**Background**

A farm-machinery brand wants a crop-spraying multirotor drone for contractors who treat fields and orchards too wet, steep or tall for a tractor. It will be built under contract and sold under the brand's name. The crew drives between fields in a pickup, refills every few minutes and washes the machine down at night. Buyers compare price per hectare, so cost matters, but a failure in the air costs more than a dearer part: an upper-middle product.

**Goals**

- Carry 40 L (40 kg) of liquid.
- Hover for at least 6 minutes with a full tank on one battery, and be able to lift 1.2 times the full take-off weight.
- Spray either a fine mist or coarser drops. The coarse setting needs 2 bar at the nozzles and at least 3.5 L/min in total. The operator changes over in the field without tools.
- Report in flight how much liquid is left.
- Pack down and open up by hand, without tools, with no more than 100 N on any handle.
- Refuse to start the rotors unless everything that packs down is locked open.

**Constraints**

- 30,000 a year.
- Ready to fly: within 3.2 m long and 3.4 m wide. Top of the filler no higher than 900 mm, for pouring from a can.
- Packed: onto a pickup bed 2.0 m long with 1.1 m between the wheel arches.
- No more than 50 kg without liquid and battery, for two people to lift.
- Uses the brand's existing battery: 52.2 V, 30 Ah, 18 kW at most, 12 kg, body 96 × 266 × 292 mm, with side ledges and contacts that face down. It is changed by hand.
- Works from 0 to 45 °C in sun, dust, fertiliser and pesticide. Electrical modules to IP66.

# The design

**What the brief asks of the structure**

1. *Mass.* The budget is 50.8 kg with battery. My piece-by-piece estimate is nearer 54 kg, so I size for 94 kg at take-off.
2. *Lift per corner.* With four arms, hover takes 94 × 9.81 / 4 = 230 N each. The worst case is one arm at full rotor speed, 1,950 rpm against the 1,450 that hover 92 kg, or 226 N per arm: (1,950/1,450)² × 226 N = 410 N.

**Eight rotors inside 3.2 m**

3. *Coaxial pairs on four arms.* Eight rotors side by side in a ring 3.2 m across could be only 0.89 m in diameter, with 4.9 m² of disc. Four pairs of 1,372 mm rotors sweep 5.9 m², and only four arms need folding. Four single rotors of that size would double the torque of each motor, and one failed motor would leave its corner with no lift. In a pair, the surviving rotor still gives about 200 N of the 230 N needed: a descent, not a hover.
4. *Spacing.* Arms swept 37° put the rotor centres 1,420 mm apart lengthwise and 1,660 mm across. Front and rear tip circles clear each other by about 40 mm in plan.
5. *Motors.* Hover needs an estimated 8.2 N m at 1,450 rpm. The direct-drive outrunners are rated at 10 N m, and give 15 N m at 77 A (0.2 N m/A). At 48 rpm/V they run up to 2,500 rpm unloaded, above the 1,950 needed, so there is no gearbox. Eight at peak would need 24.5 kW at their shafts, so the flight controller caps the total at the battery's 18 kW.
6. *Rotor bearings.* Each steel shaft runs in two 6805 bearings. The inner rings are pressed on and the outer ones float.

**Packing between the wheel arches**

7. *Fold direction.* Arms that fold down would reach 731 + 78 = 809 mm below hinges that sit at 450 mm in front. They fold sideways, through 128°.
8. *Two levels.* The front and rear arm of a side both fold onto a line about 0.3 m from the middle, so on one level they would collide. The rear arms therefore fold in a plane 190 mm above that of the front ones, and the arms pass over each other.
9. *Blades.* They turn on shoulder screws between PTFE washers and lie back along the arms.

**Carrying 300 N m through a hinge that opens by hand**

10. *Tube.* Carbon, 50 × 2 mm. Where it leaves its socket the stress is 410 N × 651 mm / 3,480 mm³ = 77 MPa.
11. *Pivot.* The moment at the hinge is 410 × 0.731 = 300 N m. The fork's cheeks are 69 mm apart between centres, so each takes 4.3 kN, which is 55 MPa of shear in the 10 mm bolt.
12. *Lock.* The canted thrust pushes the arm sideways with 410 × sin 5° = 36 N, or 26 N m about the pivot. An eccentric lever draws a rod 80 mm from the pivot with an estimated 1.9 kN, which resists 150 N m. The cam stops 12° past centre. Conical washers keep the pull as parts wear.
13. *Wear.* Acetal plates take the rubbing in the hinge. A hardened plate under the cam protects the cast root.

**Frame, tank and battery**

14. *Frame.* Two 50 × 64 mm cross beams and two 30 × 70 mm side beams are aluminium extrusions, joined by four cast hinge seats. The cross beam sees at most 410 × 0.83 = 340 N m, about 17 MPa. A cast frame in one piece would need a far larger die.
15. *Tank.* It hangs through the frame, so its weight sits low and the filler stays within reach. Three load cells carry it and weigh the liquid. Slotted feet let the plastic grow with heat without side load on the cells.
16. *Battery.* It slides down behind the tank between two guides onto a floating blade socket. A moulded latch holds it.
17. *Landing gear.* Two bent tubes stand on four rubber shoes, 472 mm apart across and 582 mm lengthwise.

**Two kinds of drop**

18. Under each rear pod a spinning double disc makes the mist. A boom with four 0.5 L/min tips makes the coarse drops, and a hand selector feeds one or the other. Pressure nozzles alone would need fine tips, which clog, to make mist.
19. Each side has its own impeller pump. A magnetic coupling drives it through a closed plastic can, so no shaft seal meets the chemicals.

**Wiring and water**

20. The power board lies in the tail, and the flight and spray boards in the nose. Eight supply cables run through the beams and hinges to controllers beside the pods. Each starts at an 80 A fuse on the power board. The controllers are set to draw no more than 77 A, so only a short can overload a cable. It would draw an estimated 800 A or more, which heats 6 mm² of copper by about 100 °C a second; the fuse opens within 0.5 s, after about 50 °C. A loose coil in each arm tube supplies the length that folding draws.
21. Hoses to the sprinklers pass through the rear hinges and arm tubes.
22. The shells carry boards and sensors, cover them and drain, but do not seal. Controllers are potted, the other boards dip-coated, and plugs sealed.
23. A stop button on the machine would lie among the rotors, so the stop key is on the remote, under a hinged cover against a slip in flight. The radio module passes its signal by a wire of its own to the flight board, where it silences the motors' bus without the flight controller's processor. The speed controllers are set to stop when no command has come for 0.2 s, so all eight motors stop even if the flight controller hangs.

**How the pieces are made at 30,000 a year**

- Beams: extruded, sawn, drilled. Skids and booms: bent tube.
- Seats, roots, motor mounts, bases, bells and controller cases: die-cast A380 with draft, machined only at fits and joints.
- Blades, covers, shells, wet pump parts: injection moulded. The thick blade roots are cored between ribs.
- Tank: blow-moulded HDPE with feet and pump ports welded on.
- Lock lever: forged and hardened. Wear plate: metal injection moulded. Lock rod: cold headed.
- Bought: carbon tubes, motor stators and magnet rings, bearings, sensors, pump and disc motors, nozzles, connectors.

**Order of assembly and service**

1. Join beams and seats; fit load cells and battery socket.
2. Build motors and controllers, then complete each arm on its tube.
3. Hang the arms and set each lock's pull at the rod's hexagon.
4. Fit blades, sprinklers, booms, landing gear and battery guides.
5. Fit the trays with their boards, plug in the harness from above, close the hoods.
6. Lower the tank onto its cells, push in two pins, slide in the battery.

For service, the plugs of an arm's two controllers lie under two pod covers with two screws each. The tank lifts out once its pins, cable and two hoses are released; the pumps pass between the side beams with 78 mm to spare on each side.

**Check against the brief**

- 40 L: to be tested, by filling the first tanks.
- Hover 6 min: about 7.4 min estimated at 94 kg; to be tested.
- Lift 1.2 times: 126 kg estimated at 18 kW, or 1.34 times; to be tested.
- Fine mist: drop size to be tested.
- Coarse spray: 8 × 0.5 = 4 L/min at 2 bar; pump pressure to be tested. Emptying the tank this way takes 10 min, about all that one battery gives.
- Change-over without tools: met, one selector on each side.
- Liquid left: met, by load cells and a level gauge.
- 100 N at a handle: 90 N estimated at the lock lever; to be tested.
- No start unless locked: missed. Sensors detect an open arm, but neither a shut lever nor spread blades, and the lever has no second catch. Each lever needs that catch, with a sensor that blocks the start. Each blade needs a catch that holds it spread and a sensor too; how to read blades on a standing rotor has to be worked out.
- Open size: met, 2.80 × 3.05 m.
- Filler height: met, 817 mm over the vent.
- Packed size: met, about 1.8 × 0.95 m; the rigid booms and their nozzles set the width and the front end.
- 50 kg without battery and liquid: about 42 kg estimated; to be weighed.
- Battery: met; it slides in from above by its handle.
- 0 to 45 °C and IP66: to be tested.
- Sun, fertiliser and pesticide: to be tested on samples under load. Pesticide solvents can crack the PC-ABS shells and pod covers and the PC lenses; any that crack need another plastic.
- Cost: not costed; parts, tools and assembly must be priced at 30,000 a year before release.

One more weak spot must go. Nothing enforces the folding order: with the battery out, the machine tips back onto its booms when only the two front arms are folded, and forward onto them when only the two rear arms are. The skids must be lengthened at both ends until it stands in any order; how far has to be worked out from the weighed arms, and it adds weight.

**Not yet safe to fold or start**

The model that follows has none of these changes yet. All of them hold up its release, because the crew works within reach of the rotors.

design.py (build123d, millimetres) builds the pieces and their assembly, and ends with product, the parts list, where each made piece names the folder of its shop programs. Its other words: bodies: what moves as one, the first standing still; joins: how the copies of a body hold; joints: a tree, each at 0 in the pose drawn; stops: copies that meet at the end of a range; cables: drawn only; order: each copy with the way it comes from, and how far; show: about six seconds of the product at work; limbs: a latch, tab or flap that bends as part of its piece; carries: the load of its use; yearly: how many are made in a year; spec: the ratings, loads, sizes and flows of such a product; drives: what moves each axis; tools: tool points with their payload; balances: it walks, flies, swims or balances. Part 1 of 4:

FILE: design.py
"""Crop sprayer with four folding arms, eight coaxial rotors and a 40 L tank. +x is aft, -y is left."""

import functools
import math

from build123d import *


DRAFT = 1.5
INSIDE_R, ROOT_R = 1.2, 0.8  # in mouldings: between two walls; at the foot of a rib, vane or boss
PITCH = {3: 0.5, 4: 0.7, 5: 0.8, 6: 1, 8: 1.25, 10: 1.5, 12: 1, 20: 1.5}  # M12 and M20 are fine threads
CLEAR = {3: 3.4, 4: 4.5, 5: 5.5, 6: 6.6}
CLAMP_GAP = 0.6  # between the halves of a clamp
PILOT, LUG_W, LUG_GRIP = 2.3, 5.8, 6.5  # for 2.9 screws in plastics

# Frame
FRAME_Z, FRAME_PITCH = 525, 5  # both hinge planes rise toward the nose
BEAM_X, BEAM_Z = 285, 95  # cross beams from the middle of the frame
CROSS_L, CROSS_W, CROSS_H, CROSS_WALL = 370, 50, 64, 5  # section
PORT_X, PORT_Z, PORT_D, PORT_BOSS, PORT_TAP = 18, 24, 5, 12, 22  # screw ports of the extrusion
SLOT_Y, SLOT_L, SLOT_H, LEAD_HOLE = 60, 64, 32, 30  # cable slots
SIDE_L, SIDE_W, SIDE_H, SIDE_WEB, SIDE_FLANGE = 410, 30, 70, 2, 4  # section
SIDE_RAKE = 17  # side beams against the hinge planes
SIDE_Y = CROSS_L / 2 - SIDE_WEB + SIDE_W / 2
TONGUE_L, TONGUE_PLAY = 60, 0.2  # plug of a hinge seat in a side beam
TONGUE_BOLTS = [(a, b) for a in (15, 47) for b in (-23, 23)]

# Arm hinge and lock
SWEEP, FOLD = 37, 128  # open arm from the lateral, which keeps front and rear tip circles 38 apart in plan; swing to the folded stop
FOLD_ORDER = (0, 3, 1, 2)  # front and rear arm of one side, then of the other, which keeps the weight over the skids
PIVOT_U, PIVOT_V = 51, 84  # pivot from the end of the cross beam: toward the middle, outward
PIVOT_OFFSET, PIVOT_BORE = 38, 10.05  # pivot beside the tube's axis
SEAT_PLATE, SEAT_RIB, SEAT_BOSS, SEAT_END = 6, 16, 20, 75
FORK_IN, FORK_OUT, FORK_FLOOR, FORK_NOSE = 32, 37, 68, 104  # machined faces of the fork
FRICTION_D, FRICTION_T = 30, 1
LUG_D, ROOT_L, ROOT_FLOOR, EAR_T, EAR_REACH, ROOT_HOLE = 22, 80, 4, 7, 48, 40
LOCK_OFFSET, LOCK_ANCHOR = 42, 15  # rod beside the tube's axis; its pin behind the stop face
CAM_R, CAM_THROW, OVER_CENTRE = 8.5, 4.5, 12  # the cam stops past its centre; 90 N on the grip draw the rod with 1.9 kN
WEAR_T, WEAR_W, WEAR_LIP, WEAR_PEG_HOLE = 1.5, 22, 0.8, 3.1  # hardened plate under the cam
WEAR_PEGS = [(5 - LOCK_OFFSET, y) for y in (-8.5, 8.5)]
LEVER_L, LEVER_W, LEVER_GAP, EAR_SLOT, LEVER_SWING, ROD_SWING = 105, 20, 5, 8.4, 75, 36
GRIP_L, GRIP_W, GRIP_T, GRIP_WALL = 28, 16, 6, 2
PIN_D, PIN_L, PIN_PLAY = 8, 20, 0.1
ANCHOR_L, ANCHOR_HOLE, ANCHOR_FLAT, FLAT_W = 23, 4.2, 2.6, 10
LOCK_SPRINGS, LOCK_SPRING_T, LOCK_SPRING_H = 8, 1, 1.24  # conical washers in nested pairs behind the anchor pin, 1.3 high when free
LOCK_STACK = [i // 2 * (LOCK_SPRING_H + LOCK_SPRING_T) + i % 2 * LOCK_SPRING_T for i in range(LOCK_SPRINGS + 1)]  # each washer, then the nut, from the pin's flat
ROD_D, ROD_AF, ROD_TAIL, ROD_END, ROD_THREAD, ROD_HEX = 4, 6, 17.5, 3, 9, (26.5, 38.5)
DETECTOR_AT, DETECTOR_REACH = (2, 17), 44.5
HOSE_PORT, HOSE_HOLE = (56, -14), 18

# Arms and pods
ARM_L, TUBE_D, TUBE_WALL, SOCKET_D, BOND = 731, 50, 2, 58, 0.1
CANT = 5  # pods are rolled about the tube, tops inward
MOUNT_H, MOUNT_D, MOUNT_PILOT, MOUNT_BOSS, PIN_BOSS = 60, 108, 100, 10.2, 9
SOCKET_MOUTH, SOCKET_FLOOR = 112, 56  # from the rotor axis
ROOT_RIVET, MOUNT_RIVET, RIVET_HOLE = 55, 95, 4.1
SPINDLE_SEAT, SPINDLE_BOSS = -26, -20  # faces of the mount's middle boss
COVER_SCREW_X, COVER_SEAT, COVER_WALL = 12, 68, 2.2
POD_R, POD_RIM_R, POD_HALF = 78, 61, 63
POD_NECK = [(-82.5, 38, 53), (-25, 56, 58)]  # station, half height, half width
POD_MOTOR_HOLE, POD_ARM_HOLE = 116, [(-30.5, -1), (30.5, -1), (27.5, 49.5, 8), (-27.5, 49.5, 8)]  # the sides lean for the mould's shut-off

# Rotor motors: z from the mounting face
MOTOR_BOLT_R, MOTOR_BOLT_ANGLES, MOTOR_PIN_R = 62, (60, 120, 240, 300), 58
BASE_T, STATOR_BORE, STATOR_D, STACK, STACK_Z, COIL = 5, 44, 100, 33, 16, 7
SLOTS, POLES, BELL_D, RING_BORE, AIR_GAP = 36, 42, 112, 107, 0.5
SHAFT_D, SHAFT_BORE, SHAFT_HEAD, SHAFT_HEAD_T = 25, 20, 30, 2.5
BEARING_D, BEARING_W, BEARING_Z = 37, 7, (3, 52)  # bearing 6805
BEARING_SEAT, JOURNAL, END_PLAY = BEARING_D + 0.01, SHAFT_D + 0.01, 0.15  # H6 and k5: the inner rings are pressed on, the outer ones float
SHAFT_RELIEF = [(JOURNAL, 10.5), (SHAFT_D - 0.3, 12), (SHAFT_D - 0.3, 50), (JOURNAL, 51.5)]  # diameter and height, between the journals
CLIP_GROOVE, CLIP_T = 23.9, 1.2  # DIN 471
RING_Z, BELL_Z, ADAPTER_Z = 13, 59, 69
ADAPTER_D, ADAPTER_T, ADAPTER_BOSS, ADAPTER_BOLT_R, POST_D = 122, 5, 11, 22, 7
BLADE_SEAT_D, BLADE_SEAT_T = 20, 2  # hardened washer: at 12 kN of preload the bolt's shoulder stays down to 25 N m, and a blade asks 19
BLADE_PIVOT, BLADE_BOLT, BLADE_FOLD, BLADE_STOW, BLADE_NECK, BLADE_ROOT_T = 43, 10, 95, 92, 34, 10
STOW_SKEW = 3.5  # stowed blades lie a little off their arm, clear of tank and legs
GASKET_D, GASKET_T, CLAMP_T, CLAMP_EYE = 22, 1, 3, 22
BLADE_SPRING_H = 1  # disc spring under each blade bolt, 1.35 high when free: 660 N
CLAMP_OUTLINE = [(-60, -14, 12), (0, -30, 60), (60, -14, 12), (60, 14, 12), (0, 30, 60), (-60, 14, 12)]
BLADE_Z = ADAPTER_Z + ADAPTER_BOSS + BLADE_SEAT_T + GASKET_T + BLADE_ROOT_T / 2
ROTOR_D = 1372
# Blade sections: distance from the pivot, chord, thickness, pitch angle, sweep back
BLADE_ROWS = [(42, 32, 5.5, 0, 0), (76, 44, 5.8, 10, 2), (120, 76, 6, 19, 8), (170, 98, 6, 19, 12), (230, 99, 5.8, 16, 12), (300, 90, 5.5, 13, 10),
              (380, 78, 5, 10.5, 7), (460, 66, 4.2, 9, 5), (540, 54, 3.5, 7.5, 4), (600, 43, 2.8, 7, 5), (ROTOR_D / 2 - BLADE_PIVOT, 22, 2, 6.5, 12)]
BLADE_STATIONS = (0, 0.04, 0.12, 0.25, 0.42, 0.62, 0.82, 1)
BLADE_LAND = 0.9  # blunt edges
AZIMUTHS = [70, 160, 65, 170, 60, 85, 100, 70]  # upper and lower rotor of arms 1 to 4

# Speed controllers: z outward from the joint of case and bracket
ESC_X, ESC_Y = -135, 33
ESC_L, ESC_W, ESC_WALL, LID_T = 104, 64, 2.2, 2.5
ESC_BAY, ESC_ROOM, WAIST_X, WAIST_L = 21, 9.6, 11, 40  # room over capacitors and socket; room over the switches, in the finned waist
ESC_SCREWS = [(x, y) for x in (-44, 44) for y in (-24, 24)]
ESC_TAP, FILL_D, FILL_HOLES = 9, 4, [(-24, 0), (30, 0)]
ESC_EAR_X, ESC_EAR_Y, ESC_EAR_TAP = (-34, 12), 37.5, 13
ESC_BOARD, ESC_BOARD_Z, BOARD_T = (96, 56), 4, 1.6
PAD_X, PAD_T = 9, 1.8  # thermal pad over the switches, as squeezed
HEADER_X, HEADER_L, HEADER_W, HEADER_H = 58, 20, 39, 10  # the socket's mouth and size
HEADER_Z = ESC_BOARD_Z + BOARD_T + HEADER_H / 2
ESC_PLUG_Y, ESC_PLUG_L, PLUG_NOSE = 10, 14, (16, 7, 9)  # the motor's plug lies at +y, the supply's at -y
ESC_PAD_X, ESC_PAD_PITCH, ESC_PAD_HOLE = 42.5, 5.8, 3.5
PHASE_PINS = [(ESC_PAD_X, ESC_PLUG_Y + k * ESC_PAD_PITCH) for k in (1, 0, -1)]
SUPPLY_PINS = [(ESC_PAD_X, k * ESC_PAD_PITCH - ESC_PLUG_Y) for k in (1, -1)]
SEAL_W, SEAL_H, SEAL_T, SEAL_WINDOW = 47, 18.6, 3, (HEADER_W - 0.6, HEADER_H - 0.6, 1)
SEAL_OUTLINE = [(-SEAL_W / 2 - 0.4, -0.4), (SEAL_W / 2 + 0.4, -0.4), (SEAL_W / 2 - 0.6, SEAL_H + 0.4), (0.6 - SEAL_W / 2, SEAL_H + 0.4)]
LAMP_NOTCH, LAMP_LEAD_D, LAMP_LEAD_X = (3, 4.2), 2.5, -45
LAMP_LEAD_Z = ESC_BOARD_Z - LAMP_LEAD_D / 2
LENS_L, LENS_W, LENS_H, LENS_X = 16, 52, 20, -60.5
WINDOW, WINDOW_Y = (13, 36), 38.5  # in the motor mount, for the controllers' leads and their plugs
LINK_ANTENNA_X = -140

# Landing gear
SKID_D, SKID_WALL, SKID_R, SKID_Y, SPLAY = 25, 2, 55, 236, 11
SHOE_D, SHOE_L, SHOE_X = 32, 24, (-272, 310)
SKID_CORNERS = [(-338, 0), (-232, 0), (-130, 79), (172, 79), (270, 0), (372, 0), (394, 96)]  # in the skid's plane
LEG_TOP, FRONT_KNEE, REAR_KNEE = 30, -314, -70  # along the cross beams' faces
BRACKET_W, BRACKET_H, BRACKET_T, BRACKET_BOLT, BRACKET_TOP = 58, 54, 4, 22, 17
BAR_D, BAR_WALL, BAR_L, BAR_Z = 20, 1.5, 346, 258
TEE_ANGLE, TEE_BOLT, TEE_FACE = 79.3, 34, 16.5

# Shells: height, beam end, outer end, half width at the beam, half width at the outer end
SHELL_WALL, SHELL_R, SHELL_SCREW = 2.5, 8, (-8, 62)
NOSE_HOOD = [(0, 22, -205, 116, 88), (44, 21, -198, 113, 82), (80, 8, -158, 88, 58)]
NOSE_TRAY = [(0, 22, -205, 116, 88), (42, 21, -194, 113, 80), (78, 8, -172, 98, 70)]
TAIL_HOOD = [(0, 22, -100, 135, 112), (38, 21, -94, 133, 108), (62, 10, -70, 112, 94)]
TAIL_TRAY = [(0, 22, -100, 135, 112), (52, 21, -96, 133, 108), (76, 10, -76, 116, 96)]
NOSE_BOARD, NOSE_BOARD_AT, NOSE_BOARD_HOLES, NOSE_BOARD_Z = (92, 72), (-76, 42), (82, 62), 66
RADIO_X, RADIO_HOLES = -143, 88
STEREO_Y, STEREO_D, LAMP_Y, LAMP_D = 24, 18, 56, 24
GIMBAL_X, GIMBAL_HOLES, GIMBAL_DROP = -143, 60, 24
RADAR_X, RADAR_D, RADAR_BASE_H, RADOME_H, RADAR_FOOT_R, RADAR_BOLT = -94, 88, 52, 120, 49, 20
POWER_BOARD, POWER_T, POWER_X, POWER_Z = (190, 70), 2.4, 52, 56  # it lies in the tail tray, sockets up
POWER_HOLES = [(s * x, y) for s in (1, -1) for x, y in ((88, 22), (88, -12), (27, 12))]
PACK_LEAD_Y, PACK_ROW, OUTLET_Y, OUTLET_ROW = 14, -11, (39, 52.5, 66, 79.5), 4  # on the power board
FUSE, FUSE_ROW = (8, 14, 5), 20  # one beside each controller cable's outlet
TAIL_PORT, TAIL_HOLE = (-34, 102), 7  # for the rear radar's lead
DRAIN_D, NOSE_DRAIN, TAIL_DRAIN = 6, (-2, 85), (-68, 85)  # in the two aft corners of each tray's floor, which lie lowest
SMALL_NAMES = ["right pump", "left pump", "left disc", "right disc"]
# Sockets on the three boards
FLIGHT_PORTS = {"feeder": (38, -9), "controller feeder": (38, 9), "main radar": (-13, -29), "stereo camera": (-38, -19), "tilting camera": (-27, -29), "radio": (-38, 5), "spray CAN": (6, -29),
                "arm detector 1": (24, 29), "arm detector 2": (24, -29), "left spotlight": (-38, -7), "right spotlight": (-38, 17)}
SPRAY_PORTS = {"feeder": (38, -19.5), "feeder CAN": (40.5, -8), "flight CAN": (-40.5, -22), "tank sensors": (20, -29),
               **{f"load cell {k + 1}": (14 * k - 26, -30) for k in range(3)}, **{name: (19 * k - 28.5, 26.5) for k, name in enumerate(SMALL_NAMES)}}
POWER_PORTS = {"spray feeder": (-59, -26), "spray CAN": (-44, -27), "battery data": (-32, -27), "arm detector 3": (-73, -27),
               "flight feeder": (59, -26), "controller feeder": (45, -27), "arm detector 4": (73, -27), "rear radar": (85, -26)}
ANTENNA_Y = 162
SOCKET_BOLT_Y = 16
DRUM_R, DRUM_L, DRUM_DROP, DRUM_LUGS = 54, 100, 90, [(33, -20), (52, -100)]  # rear radar

# Tank: corners of the three faceted volumes, inside their edge radius
TANK_WALL, TANK_R, SUMP_R, TANK_BLEND = 3, 18, 8, 4
CELL_H, CELL_TIP, CELL_X, CELL_BOLTS, FRONT_CELL_X = 30, 27, 20, (-45, -31), -247  # load cells
CELL_STUD, FOOT_SLOT, FOOT_H, FOOT_WALL, KEEPER_D, KEEPER_DROP = 10, (10.4, 15), 17.5, 3.2, 4, 11.5  # slotted feet and the pins that hold the tank down
TANK_SHOULDER = [(-256, 0), (-252, 110), (-120, 203), (62, 203), (68, 0)]
TANK_UPPER = [(-256, 0, 566), (-252, 110, 560), (-112, 203, 668), (58, 203, 668), (66, 0, 700), (-142, 0, 757), (-100, 110, 750), (32, 110, 738), (38, 0, 750)]
TANK_LOWER = [(-200, 0, 570), (-197, 102, 570), (-156, 149, 580), (8, 149, 615), (12, 0, 615), (-200, 0, 335), (-197, 102, 345), (-156, 149, 320),
              (8, 149, 280), (-135, 0, 272), (-130, 70, 278), (8, 70, 268), (12, 0, 264)]
PUMP_AT, PUMP_SPAN, OUTLET_ANGLE = (8, 205), 44, 45
SUMP_W, SUMP_PLAN = 40, [(-16, -6), (-6, -16), (6, -16), (16, -6), (16, 8), (10, 75), (-6, 75), (-16, 6)]  # about the pumps' axis, inside the edge radius
NECK_X, NECK_D, NECK_TOP = -89, 96, 806
NECK_PITCH, NECK_TURNS, NECK_THREAD_Z, THREAD_H, THREAD_FLANK, CAP_BORE = 5, 2, -13, 2.4, 15, 101.8  # the flanks overlap by 1.9
CAP_D, CAP_H, STRAINER_RIM, CAP_SEAL, CAP_GASKET = 108, 26, 2, 1.6, (89, 95, 2)
CAP_LUGS, CAP_LUG_SPAN, WINDOW_LEAN = 6, 30, 3  # the cap's thread is one turn of lugs, each moulded through a window above it
CAP_Z = STRAINER_RIM + 2 * CAP_SEAL  # a squeezed gasket lies on each side of the strainer's rim
GAUGE_AT, GAUGE_D, GAUGE_STEM, BUNG_L = (-20, 305), 12, 8, 7

# Pumps: z outward from the sump's face
INLET_D, INLET_L, OUTLET_Z, OUTLET_D, OUTLET_REACH = 16, 6, 10, 12, 48
FLANGE_D, FLANGE_HOLE, FLANGE_SLEEVE, GLAND_D, GLAND_L = 30, 21, 10, 19.1, 2.7  # welded ports, whose O-rings seal round the inlets
SPIGOT_NOSE_D, SPIGOT_NOSE_L, SPIGOT_BORE = 9.7, 3, 6.6  # a step for an O-ring at the end of each snap spigot
LEAD_ANGLE, SPIGOT_LEAD, PORT_LEAD = 20, 1, 1.4  # lead-ins for that ring to ISO 3601-2, on the spigot and in the port that takes it
BARB, BARB_FROM, BARB_TO, PUMP_PIN_SEAT, TEE_GATE_Y = 0.4, 4, 7, 2.97, 12
PUMP_R, PUMP_EAR, PUMP_BACK, CAN_Z, HOUSING_Z, PUMP_SCREW_Z, CUP_FLOOR = 26, 38, 1.6, 22, 24.5, 30, 50
IMPELLER_BORE, IMPELLER_TOP, INNER_MAGNET, INNER_MAGNET_Z = 4.5, 34.7, (8, 22), 23.5
MAGNET_KEY_W, MAGNET_KEY_SPAN = 2.5, 9.6  # two half-round keyways in the inner magnet's bore, which the hub fills
IMPELLER_Z, THRUST_Z, BUSH_L, BUSH_FLANGE = 11, 9, 5, 0.75
CUP_BORE, CUP_R, CUP_Z, MAGNET_D, MAGNET_H = 37.2, 6, 25.5, 37, 10
SMALL_MOTOR_D, SMALL_MOTOR_H, SMALL_BOLT_R, DRIVE_AF, DRIVE_T = 30, 25, 9.5, 8, 2
DRIVE_M, DRIVE_NUT_AF, DRIVE_NUT_H, DRIVE_FLANGE_D, DRIVE_FLANGE_T = 5, 8, 5, 11.8, 1  # nut to DIN 6923, whose flange spans the hexagon hole of disc and cup
PUMP_MOTOR_Z = CUP_FLOOR + DRIVE_T + SMALL_MOTOR_H

# Battery
BATTERY, BATTERY_X, BATTERY_Z = (96, 266, 292), 167, 374
GUIDE_Z, GUIDE_H, PLUG_X, PLUG_Z = 558, 76, 236, 612
GUIDE_PLAY, GUIDE_R, LEDGE_H, LATCH_BARB, LATCH_SWING = 0.3, 1.5, 32, 1.5, 5
CONTACT, CONTACTS, CONTACT_PITCH, AIM_PIN_D, AIM_PIN_L, AIM_PIN_Y = (16, 2), 7, 9, 6, 23, 37  # the middle blade carries the data

# Sprinklers: heights from the middle of the pod
SPINDLE_D, SPINDLE_BORE, SPINDLE_HOLE, SPINDLE_TOP, SPINDLE_END, SPINDLE_GROOVE = 18, 13, 20.2, -8, -192, -186
SPINDLE_M, COLLAR_D, COLLAR_T, KEY_D, KEY_Z = 20, 28, 2.5, 6, -170  # a peg of each shell enters the cross hole
# Lance sections: height, middle, half length, half width
LANCE_ROWS = [(-150, 0, 14, 14), (-185, -3, 20, 17), (-225, -15, 25, 19), (-265, -29, 28, 20), (-305, -44, 30, 21), (-345, -58, 30, 25), (-385, -67, 29, 29), (-407, -68, 29, 29), (-426, -68, 29, 29)]
LANCE_WALL, LANCE_LUGS = 2.5, [(-30, -372), (-100, -372)]
LANCE_EAR, LANCE_BOLTS = 5, [(19, -156), (-19.5, -156), (21, SPINDLE_GROOVE), (-27.5, SPINDLE_GROOVE)]
HEAD_X, PLATE_Z, PLATE_T, FEED_R, DISC_D, DISC_LIP = LANCE_ROWS[-1][1], -407, 3, 20, 62, 0.6
BRANCH_AT, BRANCH_ANGLE, BRANCH_LEAN, BRANCH_LEG = (-10, -232), 40, 20, 18
VALVE_NECK, VALVE_PEG, VALVE_PLUG = 14, 6, 14
BOOM_YAW, BOOM_Z, BOOM_RISE, BOOM_KINK = 12, -390, 3, 6.5
BOOM_D, BOOM_WALL, BOOM_OUT, BOOM_KNEE, BOOM_IN, BOOM_R = 16, 1, 765, 60, 543, 80
BOOM_FEED, BOOM_SADDLE, BOOM_STALK, BOOM_TEE_DEPTH, NOZZLE_SPAN, TEE_ARM = 58, 160, 400, 10, 50, 42
FOOT_SOCKET, FOOT_FORK = 18, (11, 36)  # the boom's inner end is steadied on the rear leg

# Rivets and standoffs
BLIND_RIVET_D = 4  # body diameter
BLIND_RIVET_GRIP = 6  # stack that it is drawn set in
BLIND_RIVET_HEAD = 8.4  # head diameter
BLIND_RIVET_RIM = 0.59  # thickness of the head's rim, over the sheet
BLIND_RIVET_CROWN = 1.7  # height of the head over the sheet
BLIND_RIVET_SINK = 0.0  # depth of the 120 degree countersink, 0 for a dome head
BLIND_RIVET_BULB = 5.8  # diameter of the set blind end
BLIND_RIVET_MANDREL = 2.45  # mandrel diameter
TIE_M = 4  # thread, major diameter
TIE_L = 60  # length
TIE_AF = 7  # width across flats
TIE_DEPTH = 10  # thread depth from each end; half of L where it runs right through

UP = (Align.CENTER, Align.CENTER, Align.MIN)
DOWN = (Align.CENTER, Align.CENTER, Align.MAX)
CUT = Mode.SUBTRACT
FLIP = Rot(180, 0, 0)
SIDES = (1, -1)


def sin(angle):
    return math.sin(math.radians(angle))


def cos(angle):
    return math.cos(math.radians(angle))


def tan(angle):
    return math.tan(math.radians(angle))


def polar(radius, angle):
    return radius * cos(angle), radius * sin(angle)


def point(place, *xyz):
    return (place * Pos(*xyz)).position


def way(place, *xyz):
    return point(place, *xyz) - place.position


def facing(at, z, x=None):
    return Plane(at, x_dir=x, z_dir=z).location


# Places. Arms count from the front right through front left and rear left to the rear right.
FRAME = Pos(0, 0, FRAME_Z) * Rot(0, FRAME_PITCH, 0)
FRONT, REAR = FRAME * Pos(-BEAM_X, 0, -BEAM_Z), FRAME * Pos(BEAM_X, 0, BEAM_Z)
TAIL = REAR * Rot(0, 0, 180)
SIDE_BEAMS = [FRAME * Pos(0, s * SIDE_Y, 0) * Rot(0, -SIDE_RAKE, 0) for s in SIDES]
CORNERS = [(0, 1), (0, -1), (180, -1), (180, 1)]
SEATS = [FRAME * Rot(0, end, 0) * Pos(-BEAM_X, s * CROSS_L / 2, -BEAM_Z) * Rot(-90 * s, 0, 0) for end, s in CORNERS]
TONGUE = Pos(BEAM_X, BEAM_Z) * Rot(0, 0, SIDE_RAKE) * Pos(-SIDE_L / 2, 0)  # in a left seat
ARM_IN_SEAT = Pos(PIVOT_U, 0, PIVOT_V) * facing((0, 0, 0), (0, 1, 0), (-sin(SWEEP), 0, cos(SWEEP))) * Pos(0, -PIVOT_OFFSET, 0)
ARMS = [seat * ARM_IN_SEAT for seat in SEATS]
PIVOTS = [arm * Pos(0, PIVOT_OFFSET, 0) * Rot(turn, 0, 0) for arm, turn in zip(ARMS, (180, 0, 180, 0))]  # Z is up
ANCHOR = Pos(-LOCK_ANCHOR, -LOCK_OFFSET, 0)
ROD_SPAN = LOCK_ANCHOR + EAR_T + WEAR_T + CAM_R + CAM_THROW * cos(OVER_CENTRE)
ROD_L = ROD_TAIL + round(ROD_SPAN) + ROD_END
LEVER_PIN = ANCHOR * Pos(ROD_SPAN, 0, 0)
LEVER = LEVER_PIN * Rot(90, 0, 0)
ALONG_X = Plane.YZ.location
ROLLS = [180 - CANT, CANT, 180 - CANT, CANT]
PODS = [arm * Pos(ARM_L, 0, 0) * Rot(roll, 0, 0) for arm, roll in zip(ARMS, ROLLS)]
FLANKS = [pod * Rot(90 * s, 0, 0) for pod in PODS for s in SIDES]
ESCS = [flank * Pos(ESC_X, 0, ESC_Y) for flank in FLANKS]
MOTORS = [pod * Rot(turn, 0, 0) * Pos(0, 0, MOUNT_H / 2) for pod in PODS for turn in (0, 180)]
ROTORS = [motor * Rot(0, 0, azimuth) for motor, azimuth in zip(MOTORS, AZIMUTHS)]
ANTICLOCKWISE, CLOCKWISE = (0, 3, 4, 7), (1, 2, 5, 6)
BLADE_PINS = [[rotor * Rot(0, 0, turn) * Pos(BLADE_PIVOT, 0, BLADE_Z) for turn in (0, 180)] for rotor in ROTORS]
MOTOR_BOLTS = [polar(MOTOR_BOLT_R, a) for a in MOTOR_BOLT_ANGLES]
ADAPTER_BOLTS = [polar(ADAPTER_BOLT_R, a) for a in (45, 135, 225, 315)]
SMALL_BOLTS = [polar(SMALL_BOLT_R, a) for a in (0, 120, 240)]
PORTS = [(x * PORT_X, z * PORT_Z) for x in SIDES for z in SIDES]
SKIDS = [Pos(0, s * SKID_Y, SHOE_D / 2) * Rot(90 + s * SPLAY, 0, 0) for s in SIDES]


def on_skid(beam, z):
    """Where a leg that lies on the front face of that beam passes height z, in the skid's plane."""
    at = point(beam, -(CROSS_W + SKID_D) / 2, 0, z)
    return Vector(at.X, (at.Z - SHOE_D / 2) / cos(SPLAY))


def across_leg(top, low, height):
    """A place on the leg between two corners: Y up the leg, Z forward."""
    up = (top - low).normalized()
    return facing(low + up * ((height - low.Y) / up.Y), (-up.Y, up.X, 0), (0, 0, 1))


def tee_place(leg, side):
    inward = Vector(0, -side, 0)
    return facing(leg.position, inward.cross(way(leg, 0, 1, 0)), inward)


SKID_PATH = [on_skid(FRONT, LEG_TOP), on_skid(FRONT, FRONT_KNEE), *map(Vector, SKID_CORNERS), on_skid(REAR, REAR_KNEE), on_skid(REAR, LEG_TOP)]
LEG_HOLES = [across_leg(*SKID_PATH[:2], on_skid(FRONT, 0).Y), across_leg(SKID_PATH[-1], SKID_PATH[-2], on_skid(REAR, 0).Y)]
SKID_ENDS = [skid * facing(top, top - low) for skid in SKIDS for top, low in (SKID_PATH[:2], SKID_PATH[:-3:-1])]
TEE_HOLES = [across_leg(top, low, (BAR_Z - SHOE_D / 2) / cos(SPLAY)) for top, low in (SKID_PATH[:2], (SKID_PATH[-2], SKID_PATH[-3]))]
LEG_BRACKETS = [facing((skid * hole).position, way(FRAME, -1, 0, 0), way(FRAME, 1, 0, 0).cross(way(skid * hole, 0, 1, 0))) for hole in LEG_HOLES for skid in SKIDS]
TEES = [tee_place(skid * hole, s) for hole in TEE_HOLES for skid, s in zip(SKIDS, SIDES)]
BAR_REACH = TEES[0].position.Y
BARS = [tee * Pos(BAR_REACH, 0, 0) for tee in TEES[::2]]
DRUM = facing(BARS[1].position, (1, 0, 0), (0, 1, 0)) * Rot(-8, 0, 0)
DRUM_HALVES = [DRUM, DRUM * Rot(0, 180, 0)]
RADAR = FRONT * Pos(RADAR_X, 0, NOSE_HOOD[-1][0])
RADAR_FEET = [polar(RADAR_FOOT_R, a) for a in (0, 120, 240)]
NOSE_BOARDS = [FRONT * Pos(NOSE_BOARD_AT[0], s * NOSE_BOARD_AT[1], -NOSE_BOARD_Z) for s in SIDES]
RADIO = FRONT * Pos(RADIO_X, 0, -NOSE_BOARD_Z)
GIMBAL = FRONT * Pos(GIMBAL_X, 0, -NOSE_TRAY[-1][0])
POWER = REAR * Pos(POWER_X, 0, -POWER_Z) * Rot(0, 0, 90)
TAIL_GROMMET = TAIL * FLIP * Pos(*TAIL_PORT, TAIL_TRAY[-1][0])
SLOPE = SIDE_RAKE - FRAME_PITCH
PUMPS = [facing((PUMP_AT[0], s * PUMP_SPAN / 2, PUMP_AT[1]), (0, s, 0), (cos(OUTLET_ANGLE), 0, sin(OUTLET_ANGLE))) for s in SIDES]
ADAPTER = PUMPS[0] * Pos(0, PUMP_EAR, -PUMP_SPAN / 2)
METER = Pos(PUMP_AT[0], 0, PUMP_AT[1]) * Rot(0, -OUTLET_ANGLE, 0)
GAUGE = facing((GAUGE_AT[0], TANK_LOWER[2][1] + TANK_R, GAUGE_AT[1]), (0, 1, 0))
NECK = Pos(NECK_X, 0, NECK_TOP)
GUIDES = [Pos(BATTERY_X, s * (SIDE_Y - SIDE_W / 2), GUIDE_Z) * Rot(90 * s, 0, 0) for s in SIDES]
GUIDE_BOLTS = [tuple(point(GUIDES[0].inverse() * SIDE_BEAMS[0], SIDE_L / 2 - a, 0, b))[:2] for a, b in TONGUE_BOLTS]
LANCES = [PODS[2] * Rot(0, 0, -BOOM_YAW), PODS[3] * Rot(0, 0, BOOM_YAW)]
HEADS = [lance * Pos(HEAD_X, 0, PLATE_Z) for lance in LANCES]
SMALL_MOTORS = [pump * Pos(0, 0, PUMP_MOTOR_Z) * FLIP for pump in PUMPS] + [head * FLIP for head in HEADS]
BRANCHES = [lance * Pos(BRANCH_AT[0], 0, BRANCH_AT[1]) for lance in LANCES]
BOOM_IN_LANCE = Pos(HEAD_X, 0, BOOM_Z) * Rot(0, -BOOM_RISE, 0)
BOOMS = [lance * BOOM_IN_LANCE for lance in LANCES]
INNER_BOOM = Pos(-BOOM_KNEE, 0, 0) * Rot(0, -BOOM_KINK, 0) * Rot(0, 0, 180)
BOOM_OUTLETS = [Pos(BOOM_FEED, 0, 0), INNER_BOOM * Pos(BOOM_SADDLE, 0, 0) * FLIP, INNER_BOOM * Pos(BOOM_STALK, 0, 0)]
BOOM_FEET = [boom * INNER_BOOM * Pos(BOOM_IN - FOOT_SOCKET, 0, 0) * Rot(turn, 0, 0) * ALONG_X for boom, turn in zip(BOOMS, (180, 0))]
BOOM_ENDS = [boom * Pos(BOOM_OUT + BOOM_TEE_DEPTH, 0, 0) for boom in BOOMS]
SPIGOTS = [pump * Pos(OUTLET_REACH, 0, OUTLET_Z) * ALONG_X for pump in PUMPS] + [end * facing((0, s * TEE_ARM, 0), (0, s, 0)) for end in BOOM_ENDS for s in SIDES]


def shoulder(x, y):
    """Height of the tank's underside where it overhangs the frame; it falls toward the middle for draft."""
    return FRAME_Z + x * tan(SLOPE) + (SIDE_H / 2 + CELL_H) / cos(SLOPE) - (SIDE_Y - abs(y)) * tan(DRAFT)


FRONT_CELL = Pos(FRONT_CELL_X, 0, shoulder(FRONT_CELL_X, 0)) * Rot(0, -SLOPE, 0) * Pos(0, 0, -CELL_H) * Rot(0, 0, 90)
CELLS = [beam * Pos(CELL_X, 0, SIDE_H / 2) for beam in SIDE_BEAMS] + [FRONT_CELL]
TANK_FEET = [cell * Pos(0, 0, CELL_H) * Rot(s * DRAFT, 0, 0) for cell, s in zip(CELLS, (1, -1, 0))]
KEEPERS = [foot * facing((0, 0, -KEEPER_DROP), (0, s, 0), (1, 0, 0)) for foot, s in zip(TANK_FEET, SIDES)]
SHELF_T, SHELF_W, SHELF_Y, SHELF_LIP, SHELF_FOOT = 4, 44, sum(CELL_BOLTS) / 2, 12, -8  # bracket of the front load cell
SHELF_BOLTS = [(SHELF_Y + s * 12, 8) for s in SIDES]
CELL_ON_BEAM = FRONT.inverse() * FRONT_CELL


# Sketches and features that several pieces use


def outline(points, plane=Plane.XY):
    """A closed outline through corners (x, y) or (x, y, radius)."""
    with BuildSketch(plane) as sketch:
        Polygon(*[p[:2] for p in points], align=None)
        for x, y, radius in (p for p in points if len(p) == 3):
            fillet(sketch.vertices().sort_by_distance((x, y, 0))[0], radius)
    return sketch.sketch


def half_section(*points):
    return outline(points, Plane.XZ)


def boss(d, height, draft=DRAFT, mode=Mode.ADD):
    """A drafted round, d across where it starts; a negative height points down."""
    Cone(d / 2, d / 2 - abs(height) * tan(draft), abs(height), align=UP, rotation=(180 * (height < 0), 0, 0), mode=mode)


def pad(length, width, radius, height, draft=DRAFT, mode=Mode.ADD):
    """A drafted rectangle with round corners; a negative height points down."""
    with BuildPart(mode=Mode.PRIVATE) as block:
        with BuildSketch():
            RectangleRounded(length, width, radius) if radius else Rectangle(length, width)
        extrude(amount=abs(height), taper=draft)
    add(block.part, rotation=(180 * (height < 0), 0, 0), mode=mode)


def bore(d, depth):
    """A hole down from the face; it starts a little above, for faces that slope."""
    with Locations((0, 0, 1)):
        Cylinder(d / 2, depth + 1, align=DOWN, mode=CUT)


def tapped(m, depth):
    """A blind thread, drilled three pitches deeper."""
    bore(m, depth)
    bore(m - PITCH[m], depth + 3 * PITCH[m])


def gate_land(x, width, z=0, y=0, height=2.2):
    """A small flat without draft at the piece's end, where the runner is cut off."""
    with Locations((x - math.copysign(0.5, x), y, z)):
        Box(1, width, height, align=UP)


def grid(size):
    return [(x * size[0] / 2, y * size[1] / 2) for x in SIDES for y in SIDES]


def at_height(points, z):
    return [Pos(x, y, z) for x, y in points]


# Frame


def cross_beam_taps(front):
    """The tapped holes in a cross beam's walls, by thread."""
    beam, legs = (FRONT, LEG_BRACKETS[:2]) if front else (REAR, LEG_BRACKETS[2:])
    shell_x = SHELL_SCREW[0] if front else -SHELL_SCREW[0]
    taps = {4: [facing((shell_x, s * SHELL_SCREW[1], z * CROSS_H / 2), (0, 0, z)) for s in SIDES for z in SIDES],
            5: [beam.inverse() * leg * Pos(x, 0, -SKID_D / 2) for leg in legs for x in (-BRACKET_BOLT, 0, BRACKET_BOLT)]}
    if front:
        taps[4] += [facing((CROSS_W / 2, y, z), (1, 0, 0)) for y, z in SHELF_BOLTS]
    else:
        taps[5] += [facing((-CROSS_W / 2, s * SOCKET_BOLT_Y, -12), (-1, 0, 0)) for s in SIDES]
        taps[12] = [Pos(0, s * ANTENNA_Y, CROSS_H / 2) for s in SIDES]
    return taps


def cross_beam_section():
    with BuildSketch() as section:
        RectangleRounded(CROSS_W, CROSS_H, 3)
        with BuildSketch(mode=CUT):
            Rectangle(CROSS_W - 2 * CROSS_WALL, CROSS_H - 2 * CROSS_WALL)
            with Locations(PORTS):
                RectangleRounded(PORT_BOSS, PORT_BOSS, 4, mode=CUT)
        with Locations(PORTS):
            Circle(PORT_D / 2, mode=CUT)
    return section.sketch


def make_cross_beam(front):
    with BuildPart() as beam:
        extrude(Plane.XZ * cross_beam_section(), CROSS_L / 2, both=True)
        with BuildSketch(Plane.YZ):
            with GridLocations(2 * SLOT_Y, 0, 2, 1):
                SlotOverall(SLOT_L, SLOT_H)
        extrude(amount=-CROSS_W if front else CROSS_W, mode=CUT)
        Cylinder(LEAD_HOLE / 2, 2 * CROSS_W, rotation=(0, 90, 0), mode=CUT)  # battery leads, or the tank's cable
        with Locations([facing((x, s * CROSS_L / 2, z), (0, s, 0)) for x, z in PORTS for s in SIDES]):
            bore(6, PORT_TAP)
        for m, places in cross_beam_taps(front).items():
            with Locations(places):
                bore(m, CROSS_WALL + 1)
    return beam.part


def make_side_beam():
    with BuildPart() as beam:
        with BuildSketch(Plane.YZ):
            RectangleRounded(SIDE_W, SIDE_H, 3)
            RectangleRounded(SIDE_W - 2 * SIDE_WEB, SIDE_H - 2 * SIDE_FLANGE, 0.4, mode=CUT)
        extrude(amount=SIDE_L / 2, both=True)
        with Locations([facing((s * (SIDE_L / 2 - a), SIDE_W / 2, b), (0, 1, 0)) for a, b in TONGUE_BOLTS for s in SIDES]):
            bore(CLEAR[5], SIDE_W + 1)
        with Locations([(CELL_X + x, 0, SIDE_H / 2) for x in CELL_BOLTS]):
            bore(4, SIDE_FLANGE + 1)
    return beam.part


def in_seat(place, x, y):
    """A point of the arm's plane in the side view of a seat."""
    at = point(ARM_IN_SEAT * place, x, y, 0)
    return at.X, at.Z


@functools.cache
def hinge_seat_casting():
    edge, half = -CROSS_W / 2, SIDE_H / 2 - SIDE_FLANGE - TONGUE_PLAY
    tongue_h = SIDE_W - 2 * SIDE_WEB - TONGUE_PLAY
    with BuildPart() as seat:
        # the two cheeks of the fork
        for s in SIDES:
            extrude(outline([(s * 30.2, 0), (s * (FORK_OUT + 1.2), 0), (s * (FORK_OUT + 0.2), FORK_NOSE), (s * (FORK_IN - 0.2), FORK_NOSE)], Plane.YZ), 100, both=True)
        extrude(outline([(edge, 0), (SEAT_END, 0), (PIVOT_U + 21, FORK_NOSE, 19), (PIVOT_U - 14, FORK_NOSE, 30), (edge + 1, 38, 12)], Plane.XZ), 50, both=True, mode=Mode.INTERSECT)
        with Locations(((edge + SEAT_END) / 2, 0)):
            pad(SEAT_END - edge, 2 * FORK_IN, 0, SEAT_PLATE, 3)
        gate_land(edge, 40)
        with GridLocations(2 * PORT_X, 2 * PORT_Z + 6, 2, 2):
            pad(13.6, 19, 4, SEAT_BOSS)  # screw bosses, which lead the arm's moment from the cheeks into the cross beam
        with GridLocations(0, 2 * PORT_Z + 10.6, 1, 2):
            pad(2 * PORT_X - 8, 13, 0, SEAT_BOSS)  # hollow ledges between them
            pad(2 * PORT_X - 15, 4.4, 1.5, SEAT_BOSS - 5, 2, CUT)
        with GridLocations(CROSS_W - 4.6, 0, 2, 1):
            pad(3.6, 2 * FORK_IN + 2, 0, SEAT_RIB)  # ribs from cheek to cheek
        with GridLocations(2 * PORT_X, 2 * PORT_Z + 6, 2, 2):
            pad(6.8, 9, 2, SEAT_BOSS - 6, 2, CUT)
        with Locations(PORTS):
            boss(CLEAR[6] + 1, SEAT_BOSS, mode=CUT)
        with GridLocations(0, CROSS_H - 2 * CROSS_WALL - 4.4, 1, 2):
            pad(22, 4, 1, -3, 5)  # pilots in the cross beam
        # lock lugs: their ends are the open stop; the bridge between them stops the rod
        stop = [in_seat(Pos(), 0, -y) for y in (22, 53)]
        with BuildPart():
            for s in SIDES:
                extrude(outline([(s * 4.9, 1), (s * 12, 1), (s * 10.8, 52), (s * 6.1, 52)], Plane.YZ), 30, both=True)
            extrude(outline([(edge + 0.5, 1), (stop[0][0] + 2, 1), *stop], Plane.XZ), 20, both=True, mode=Mode.INTERSECT)
        rest = [in_seat(ANCHOR * Rot(0, 0, -ROD_SWING), x, -ROD_AF / 2) for x in (12, 17)]
        extrude(outline([(rest[1][0] - 0.7, 1), (rest[0][0] + 0.7, 1), *rest], Plane.XZ), 7, both=True)
        # post that stops the folded arm
        with Locations((SEAT_END - 4.5, -14, 0)):
            pad(7, 38, 0, FORK_FLOOR + 0.6, 1.2)
        # tongue for the side beam
        with Locations(TONGUE):
            with Locations((TONGUE_L / 2 - 13, 0)):
                pad(TONGUE_L + 26, 2 * half - 2, 0, 4, 3)
            with Locations((-36, half / 2)):
                pad(24, half - 2, 0, 4, 3)
            with Locations((TONGUE_L / 2 - 25, half - 2.6)):
                pad(TONGUE_L + 50, 5.2, 1.5, tongue_h - 1)
            with Locations((TONGUE_L / 2 - 14, 2.6 - half)):
                pad(TONGUE_L + 28, 5.2, 1.5, tongue_h - 1)
            with Locations((-47, half - 10)):
                pad(5.2, 18, 1.5, tongue_h - 1)
            with Locations(TONGUE_BOLTS):
                boss(10, tongue_h)
        with Locations((13, 0, SEAT_PLATE)):
            pad(15, 33, 4, -SEAT_PLATE, 3, CUT)  # cable window
        with Locations((*HOSE_PORT, SEAT_PLATE)):
            boss(HOSE_HOLE, -SEAT_PLATE, 3, CUT)
    return seat.part


def make_left_seat():
    with BuildPart() as seat:
        add(hinge_seat_casting())
        with Locations((PIVOT_U, 0, FORK_FLOOR)):
            Box(120, 2 * FORK_IN, 50, align=UP, mode=CUT)
            with GridLocations(0, 2 * FORK_OUT + 10, 1, 2):
                Box(120, 10, 50, align=UP, mode=CUT)
        with Locations(ARM_IN_SEAT * Pos(0, PIVOT_OFFSET, FORK_OUT)):
            bore(PIVOT_BORE, 2 * FORK_OUT + 1)
        with Locations(ARM_IN_SEAT * ANCHOR * Pos(0, 0, FORK_OUT + 1)):
            bore(PIN_D, 2 * FORK_OUT + 3)
        with Locations((*DETECTOR_AT, SEAT_PLATE)):
            bore(5, SEAT_PLATE)
        with Locations([TONGUE * at for at in at_height(TONGUE_BOLTS, SIDE_W)]):
            bore(5, SIDE_W)
    return seat.part


def make_right_seat():
    with BuildPart() as seat:
        add(make_left_seat())
        mirror(about=Plane.XZ, mode=Mode.REPLACE)
    return seat.part


# Arm hinge and lock


@functools.cache
def arm_root_casting():
    """Z runs along the arm, X toward the pivot."""
    post = SEAT_END - 1 - FORK_FLOOR * tan(1.2) - PIVOT_U
    slant, lug = 90 + SWEEP - FOLD, FORK_IN - FRICTION_T + 0.7
    heel = PIVOT_OFFSET + (PIVOT_V - FORK_FLOOR) * cos(slant) + post * sin(slant)
    with BuildPart() as root:
        boss(SOCKET_D + 1, ROOT_L, 0.6)
        with BuildPart():
            with Locations((PIVOT_OFFSET, 0, 0)):
                for s in SIDES:
                    pad(2 * LUG_D, 2 * lug, 0, s * LUG_D, 2)
                Cylinder(LUG_D / 2, 3 * lug, rotation=(90, 0, 0), mode=Mode.INTERSECT)
        with Locations((PIVOT_OFFSET / 2, 0, 0)):
            pad(PIVOT_OFFSET, SOCKET_D - 2, 0, ROOT_FLOOR + 2)
        with BuildPart(mode=Mode.PRIVATE) as gusset:  # from the lug to the socket
            with Locations((PIVOT_OFFSET, 0, 0)):
                pad(PIVOT_OFFSET, 7.2, 0, 60, 1.2)
            extrude(outline([(24, 0), (PIVOT_OFFSET + 14, 0), (PIVOT_OFFSET + 13, 7), (27, 56), (24, 56)], Plane.XZ), 30, both=True, mode=Mode.INTERSECT)
        with Locations([Rot(0, 0, s * 30) for s in SIDES]):
            add(gusset.part)
        with BuildPart():  # heel that meets the seat's post when folded
            with Locations((heel / 2 + 10, 0, 0)):
                pad(heel, 6.5, 0, 72, 1.2)
            extrude(outline([(22, 0), (heel + 0.25, 0), (heel - 0.25, 30), (27, 70), (22, 70)], Plane.XZ), 10, both=True, mode=Mode.INTERSECT)
        extrude(outline([(-20, -20), (-20, 20), (-EAR_REACH, 12, 3), (-EAR_REACH, -12, 3)]), EAR_T, taper=3)  # ear of the lock
        with Locations((-EAR_REACH - 2, 0, EAR_T)):
            pad(30, EAR_SLOT, 3, -EAR_T, 3, CUT)
        with Locations((0, 0, ROOT_L)):
            boss(TUBE_D - 0.4, ROOT_FLOOR + 0.5 - ROOT_L, 1.1, CUT)
        with Locations((0, 0, ROOT_FLOOR + 0.5)):
            boss(ROOT_HOLE, -ROOT_FLOOR - 0.5, 4, CUT)
        with Locations([facing((PIVOT_OFFSET, s * lug, 0), (0, -s, 0)) for s in SIDES]):
            boss(PIVOT_BORE - 0.6, lug, 1.2, CUT)
    return root.part


def make_arm_root():
    with BuildPart() as root:
        add(arm_root_casting())
        revolve(half_section((0, ROOT_FLOOR), (TUBE_D / 2 + BOND, ROOT_FLOOR), (TUBE_D / 2 + BOND, ROOT_L - 0.6), (TUBE_D / 2 + BOND + 0.6, ROOT_L), (0, ROOT_L)), Axis.Z, mode=CUT)
        with Locations([facing((PIVOT_OFFSET, s * (FORK_IN - FRICTION_T), 0), (0, s, 0)) for s in SIDES]):
            Cylinder(LUG_D / 2 + 1, 2, align=UP, mode=CUT)
        with Locations((PIVOT_OFFSET, 0, 0)):
            Cylinder(PIVOT_BORE / 2, 2 * FORK_OUT, rotation=(90, 0, 0), mode=CUT)
        with Locations((0, 0, ROOT_RIVET)):
            Cylinder(RIVET_HOLE / 2, SOCKET_D + 2, rotation=(90, 0, 0), mode=CUT)
        with Locations(at_height(WEAR_PEGS, EAR_T)):
            bore(WEAR_PEG_HOLE, EAR_T)
    return root.part


def make_wear_plate():
    """Lies on the root's ear. A shut cam cannot pass its lip, so even a slack rod stays in the slot."""
    tip, heel = -EAR_REACH - 1, 10 - LOCK_OFFSET
    with BuildPart() as plate:
        extrude(half_section((tip, 0), (heel, 0), (heel, WEAR_T), (tip + 2, WEAR_T), (tip + 1.6, WEAR_T + WEAR_LIP), (tip + 0.9, WEAR_T + WEAR_LIP), (tip, WEAR_T)), WEAR_W / 2, both=True)
        with BuildSketch():
            with Locations((tip, 0)):
                SlotOverall(20, LEVER_GAP)
        extrude(amount=WEAR_T + WEAR_LIP, mode=CUT)
        with Locations(WEAR_PEGS):
            boss(WEAR_PEG_HOLE - 0.05, -3, 0.6)
    return plate.part


def make_friction_plate():
    with BuildPart() as plate:
        Cylinder(FRICTION_D / 2, FRICTION_T, align=UP)
        Hole(PIVOT_BORE / 2 + 0.15)
    return plate.part


@functools.cache
def lock_lever_forging():
    """X runs along the handle, Z away from the arm."""
    foot = LOCK_OFFSET - TUBE_D / 2
    with BuildPart() as lever:
        with BuildSketch(Plane.XZ):
            with Locations(polar(CAM_THROW, 180 - OVER_CENTRE)):
                Circle(CAM_R)
            add(outline([(-3, -7.3), (16, -4.5), (34, -3.2), (34.2, 0), (34, 3.2), (16, 4.5, 10), (-3, 9.2)]))
        extrude(amount=LEVER_W, both=True)
        plan = [(-15, LEVER_W / 2), (10, LEVER_W / 2), (36, GRIP_W / 2 - 3)]
        with BuildPart(mode=Mode.INTERSECT):
            extrude(outline([(x, -y) for x, y in plan] + plan[::-1]), 14, taper=3)
            mirror(about=Plane.XY)
        with BuildSketch(Plane.YZ.offset(8)):
            SlotOverall(GRIP_W, GRIP_T)
        extrude(amount=LEVER_L - 8)
        fillet(lever.edges().group_by(Axis.X)[-1], GRIP_T / 2 - 0.3)
        with Locations((LEVER_L - GRIP_L - 7, 0, 0)):
            pad(7, 10, 2, -foot, 3)  # foot that rests on the tube when shut
    return lever.part


def make_lock_lever():
    with BuildPart() as lever:
        add(lock_lever_forging())
        with Locations(Rot(0, LEVER_SWING - 90, 0) * Pos(ROD_D / 2, 0, 0)):
            Box(30, LEVER_GAP, 40, align=(Align.MAX, Align.CENTER, Align.CENTER), mode=CUT)  # fork; its floor meets the rod when open
        Cylinder(PIN_D / 2, 2 * LEVER_W, rotation=(90, 0, 0), mode=CUT)
    return lever.part


def make_lever_sleeve():
    with BuildPart() as sleeve:
        with BuildSketch(Plane.YZ):
            SlotOverall(GRIP_W + 2 * GRIP_WALL, GRIP_T + 2 * GRIP_WALL)
            SlotOverall(GRIP_W - 0.3, GRIP_T - 0.3, mode=CUT)  # stretched over the handle
        extrude(amount=GRIP_L)
    return sleeve.part


def make_lock_rod():
    with BuildPart() as rod:
        Cylinder(ROD_D / 2, ROD_L, align=UP)
        chamfer(rod.edges().filter_by(GeomType.CIRCLE), 0.4)
        with BuildSketch(Plane.XY.offset(ROD_HEX[0])):
            RegularPolygon(ROD_AF / 2, 6, major_radius=False)  # for the spanner that sets the preload
        extrude(amount=ROD_HEX[1] - ROD_HEX[0])
    return rod.part


def make_lock_pin():
    with BuildPart() as pin:
        Cylinder((PIN_D - PIN_PLAY) / 2, PIN_L)
        chamfer(pin.edges().filter_by(GeomType.CIRCLE), 0.5)
        Cylinder(ROD_D / 2, 2 * PIN_D, rotation=(0, 90, 0), mode=CUT)
    return pin.part

def make_anchor_pin():
    """The rod slides through it, and the lock's springs bear on its flat."""
    with BuildPart() as pin:
        Cylinder((PIN_D - PIN_PLAY) / 2, ANCHOR_L)
        chamfer(pin.edges().filter_by(GeomType.CIRCLE), 0.5)
        with Locations((-ANCHOR_FLAT - 1, 0, 0)):
            Box(2, PIN_D, FLAT_W, mode=CUT)
        Cylinder(ANCHOR_HOLE / 2, 2 * PIN_D, rotation=(0, 90, 0), mode=CUT)
    return pin.part


def make_arm_tube(roll):
    """Carbon tube, drilled for its rivets in the bonding jig."""
    with BuildPart() as tube:
        with BuildSketch(Plane.YZ.offset(ROOT_FLOOR)):
            Circle(TUBE_D / 2)
            Circle(TUBE_D / 2 - TUBE_WALL, mode=CUT)
        extrude(amount=ARM_L - SOCKET_FLOOR - ROOT_FLOOR)
        with Locations(Pos(ROOT_RIVET, 0, 0), *[Pos(ARM_L + x, 0, 0) * Rot(roll, 0, 0) for x in (-MOUNT_RIVET, LINK_ANTENNA_X)]):
            Cylinder(RIVET_HOLE / 2, 2 * TUBE_D, mode=CUT)
    return tube.part


# Pods and rotors


@functools.cache
def motor_mount_casting():
    top, r, web = MOUNT_H / 2 + 0.5, MOUNT_D / 2, SPINDLE_SEAT + 1
    with BuildPart() as mount:
        revolve(half_section((0, -top), (r - 0.6, -top), (r, 0), (r - 0.6, top), (0, top)), Axis.Z)
        with Locations(Pos(-SOCKET_MOUTH, 0, 0) * ALONG_X):
            Cylinder(SOCKET_D / 2, SOCKET_MOUTH - 30, align=UP)
        for angle, reach, d, rib in [(a, MOTOR_BOLT_R, MOUNT_BOSS, 5) for a in MOTOR_BOLT_ANGLES] + [(0, MOTOR_PIN_R, PIN_BOSS, PIN_BOSS - 0.5)]:
            with Locations(Rot(0, 0, angle)):
                for s in SIDES:
                    with Locations((reach, 0)):
                        boss(d, s * top, 0.7)
                    with Locations((reach - 6, 0)):
                        pad(10, rib, 0, s * top, 0.7)
        with Locations([facing((x * COVER_SCREW_X, s * COVER_SEAT, 0), (0, s, 0)) for x in SIDES for s in SIDES]):
            Cylinder(4.5, 20, align=DOWN)  # bosses for the covers
        inner = MOUNT_PILOT / 2 - 0.4
        revolve(half_section((0, top), (inner, top), (inner - 1.3, web + 3.5, 2), (0, web + 3.5)), Axis.Z, mode=CUT)
        revolve(half_section((0, -top), (inner, -top), (inner - 0.4, web, 1), (0, web)), Axis.Z, mode=CUT)
        revolve(half_section((0, SPINDLE_SEAT), (14.7, SPINDLE_SEAT), (15, web), (14.6, SPINDLE_BOSS), (0, SPINDLE_BOSS)), Axis.Z)
        with Locations((0, 0, web + 3.5)):
            with PolarLocations(31, 6, 30):
                boss(25, -3.5, 4, CUT)  # cooling air and the lower motor's leads
        with Locations(Pos(-SOCKET_MOUTH, 0, 0) * ALONG_X):
            boss(TUBE_D - 0.4, SOCKET_MOUTH - SOCKET_FLOOR - 0.5, 1.3, CUT)
        with Locations(Pos(-SOCKET_FLOOR - 1, 0, 0) * ALONG_X):
            boss(TUBE_D - 10, 17, 2.5, CUT)
            with GridLocations(2 * WINDOW_Y, 0, 2, 1):
                pad(*WINDOW, 4, 42, 2, CUT)
    return mount.part


def make_motor_mount():
    top = MOUNT_H / 2
    with BuildPart() as mount:
        add(motor_mount_casting())
        for turn in (0, 180):
            with Locations(Rot(turn, 0, 0) * Pos(0, 0, top)):
                Box(160, 160, 2, align=UP, mode=CUT)
                bore(MOUNT_PILOT, 2.5)
                with Locations(MOTOR_BOLTS):
                    tapped(5, 12)
                with Locations((MOTOR_PIN_R, 0)):
                    bore(4, 7.5)
                    bore(3.8, 8)
        with Locations(Pos(-SOCKET_MOUTH, 0, 0) * ALONG_X):
            Cylinder(TUBE_D / 2 + BOND, SOCKET_MOUTH - SOCKET_FLOOR, align=UP, mode=CUT)
            boss(TUBE_D + 2 * BOND + 1.2, 1, 45, CUT)
        with Locations((-MOUNT_RIVET, 0, 0)):
            Cylinder(RIVET_HOLE / 2, SOCKET_D + 2, mode=CUT)
        with Locations([facing((x * COVER_SCREW_X, s * COVER_SEAT, 0), (0, s, 0)) for x in SIDES for s in SIDES]):
            tapped(4, 9)
        with Locations((0, 0, SPINDLE_BOSS)):
            bore(SPINDLE_HOLE, 8)
    return mount.part


def pod_shape(inset):
    """Half of a barrel about Y with a neck toward the arm; Z is outward."""
    rim, half = POD_RIM_R - inset * 0.65, POD_HALF - inset
    with BuildPart() as shape:
        with BuildSketch():
            with BuildLine():
                ThreePointArc((rim, -half), (POD_R - inset, 0), (rim, half))
                Polyline((rim, half), (0, half + 1), (0, -half - 1), (rim, -half))
            make_face()
        revolve(axis=Axis.Y)
        loft([outline([(inset - h, -1), (h - inset, -1), (h - 2 - inset, w - inset, 14 - inset), (2 - h + inset, w - inset, 14 - inset)], Plane.YZ.offset(x)) for x, h, w in POD_NECK], ruled=True)
        pad(2 * (-POD_NECK[0][0] - 0.5 - inset), 2 * half - 0.2, 0, 90, 0.7, Mode.INTERSECT)
    return shape.part


def make_pod_cover():
    with BuildPart() as cover:
        add(pod_shape(0))
        barrel = cover.faces().filter_by(GeomType.REVOLUTION).edges()
        fillet([edge for edge in barrel if edge.center().Z > 1 and abs(edge.center().Y) < POD_HALF - 5], COVER_WALL)
        with BuildPart(mode=CUT) as room:
            add(pod_shape(COVER_WALL))
            flats = room.faces().filter_by(GeomType.PLANE)
            ends = [flats.sort_by(Axis.X)[0], flats.sort_by(Axis.Y)[0], flats.sort_by(Axis.Y)[-1]]
            fillet([edge for end in ends for edge in end.edges() if edge.center().Z > 1], INSIDE_R)
            with Locations([(s * COVER_SCREW_X, 0, COVER_SEAT) for s in SIDES]):
                boss(12.6, 10, -DRAFT, CUT)  # screw wells
            fillet(room.edges(Select.NEW).filter_by(GeomType.LINE, reverse=True), ROOT_R)
        with Locations([facing((0, s * POD_HALF, 0), (0, s, 0)) for s in SIDES]):
            bore(POD_MOTOR_HOLE, COVER_WALL + 1)
        extrude(outline(POD_ARM_HOLE, Plane.YZ.offset(POD_NECK[0][0])), 5, mode=CUT)
        with Locations([(s * COVER_SCREW_X, 0, COVER_SEAT + COVER_WALL) for s in SIDES]):
            boss(8.6, 10, -DRAFT, CUT)
            bore(CLEAR[4], COVER_WALL)
        with Locations([(8, s * y, POD_R) for y in (25, 35, 45) for s in SIDES]):
            pad(44, 5, 2, -22, 1, CUT)  # vents
    return cover.part


@functools.cache
def motor_base_casting():
    with BuildPart() as base:
        boss(MOUNT_D, BASE_T, 3)
        for angle, reach in [(a, MOTOR_BOLT_R) for a in MOTOR_BOLT_ANGLES] + [(0, MOTOR_PIN_R)]:
            with Locations(Rot(0, 0, angle) * Pos(reach - 6, 0)):
                pad(25, 13, 6, BASE_T, 3)
        extrude(base.faces().sort_by(Axis.Z)[0], 0.5)  # stock on the mounting face
        r, seat = STATOR_BORE / 2, BEARING_SEAT / 2
        revolve(half_section((0, BASE_T), (r + 3, BASE_T), (r + 1.7, BASE_T + 1.5), (r + 1.4, STACK_Z + 0.5), (r + 0.9, STACK_Z + 0.5), (r + 0.3, BELL_Z), (0, BELL_Z)), Axis.Z)
        revolve(half_section((MOUNT_PILOT / 2 - 4, -0.5), (MOUNT_PILOT / 2 + 0.5, -0.5), (MOUNT_PILOT / 2 + 0.4, -2), (MOUNT_PILOT / 2 - 3.8, -2)), Axis.Z)
        revolve(half_section((0, -0.5), (seat - 2.8, -0.5), (seat - 1.5, BEARING_Z[1] + 0.5), (seat - 0.7, BEARING_Z[1] + 0.5), (seat - 0.3, BELL_Z), (0, BELL_Z)), Axis.Z, mode=CUT)
        with Locations((0, 0, BASE_T)):
            with PolarLocations(35.5, 8):
                boss(19, -BASE_T - 0.5, 4, CUT)  # cooling air and phase leads
    return base.part


def make_motor_base():
    seat, land = BEARING_SEAT / 2, BEARING_Z[0] + BEARING_W + END_PLAY
    with BuildPart() as base:
        add(motor_base_casting())
        revolve(half_section((0, -1), (seat + 1.5, -1), (seat, 0.5), (seat, land), (seat - 1.25, land), (seat - 1.25, BEARING_Z[1]), (seat, BEARING_Z[1]),
                             (seat, BELL_Z - 0.5), (seat + 0.5, BELL_Z), (STATOR_BORE / 2 - 0.5, BELL_Z), (STATOR_BORE / 2, BELL_Z - 0.5), (STATOR_BORE / 2, STACK_Z), (30, STACK_Z), (30, BELL_Z + 1), (0, BELL_Z + 1)), Axis.Z, mode=CUT)
        revolve(half_section((MOUNT_PILOT / 2 - 0.05, 0), (80, 0), (80, -3), (MOUNT_PILOT / 2 - 1.55, -3), (MOUNT_PILOT / 2 - 0.05, -1.5)), Axis.Z, mode=CUT)
        with Locations(at_height(MOTOR_BOLTS, BASE_T)):
            bore(CLEAR[5], BASE_T)
        with Locations((MOTOR_PIN_R, 0, BASE_T)):
            bore(4.2, BASE_T)
    return base.part


def make_stator():
    with BuildPart() as stator:
        with BuildSketch(Plane.XY.offset(STACK_Z)):
            Circle(STATOR_D / 2)
            Circle(STATOR_BORE / 2 + 0.02, mode=CUT)
            with PolarLocations(STATOR_D / 2, SLOTS):
                Rectangle(3, 2, mode=CUT)
        extrude(amount=STACK)
        revolve(half_section((33, STACK_Z - COIL, 4), (47.5, STACK_Z - COIL, 4), (47.5, STACK_Z + STACK + COIL, 4), (33, STACK_Z + STACK + COIL, 4)), Axis.Z)  # end turns
    return stator.part


def make_magnet_ring():
    with BuildPart() as ring:
        revolve(half_section((RING_BORE / 2 + 0.02, RING_Z), (BELL_D / 2, RING_Z), (BELL_D / 2, BELL_Z), (RING_BORE / 2 + 0.02, BELL_Z)), Axis.Z)
        with BuildSketch(Plane.XY.offset(STACK_Z)):
            Circle(RING_BORE / 2 + 1)
            RegularPolygon(STATOR_D / 2 + AIR_GAP, POLES, major_radius=False, mode=CUT)  # flat magnets, side by side
        extrude(amount=STACK)
    return ring.part
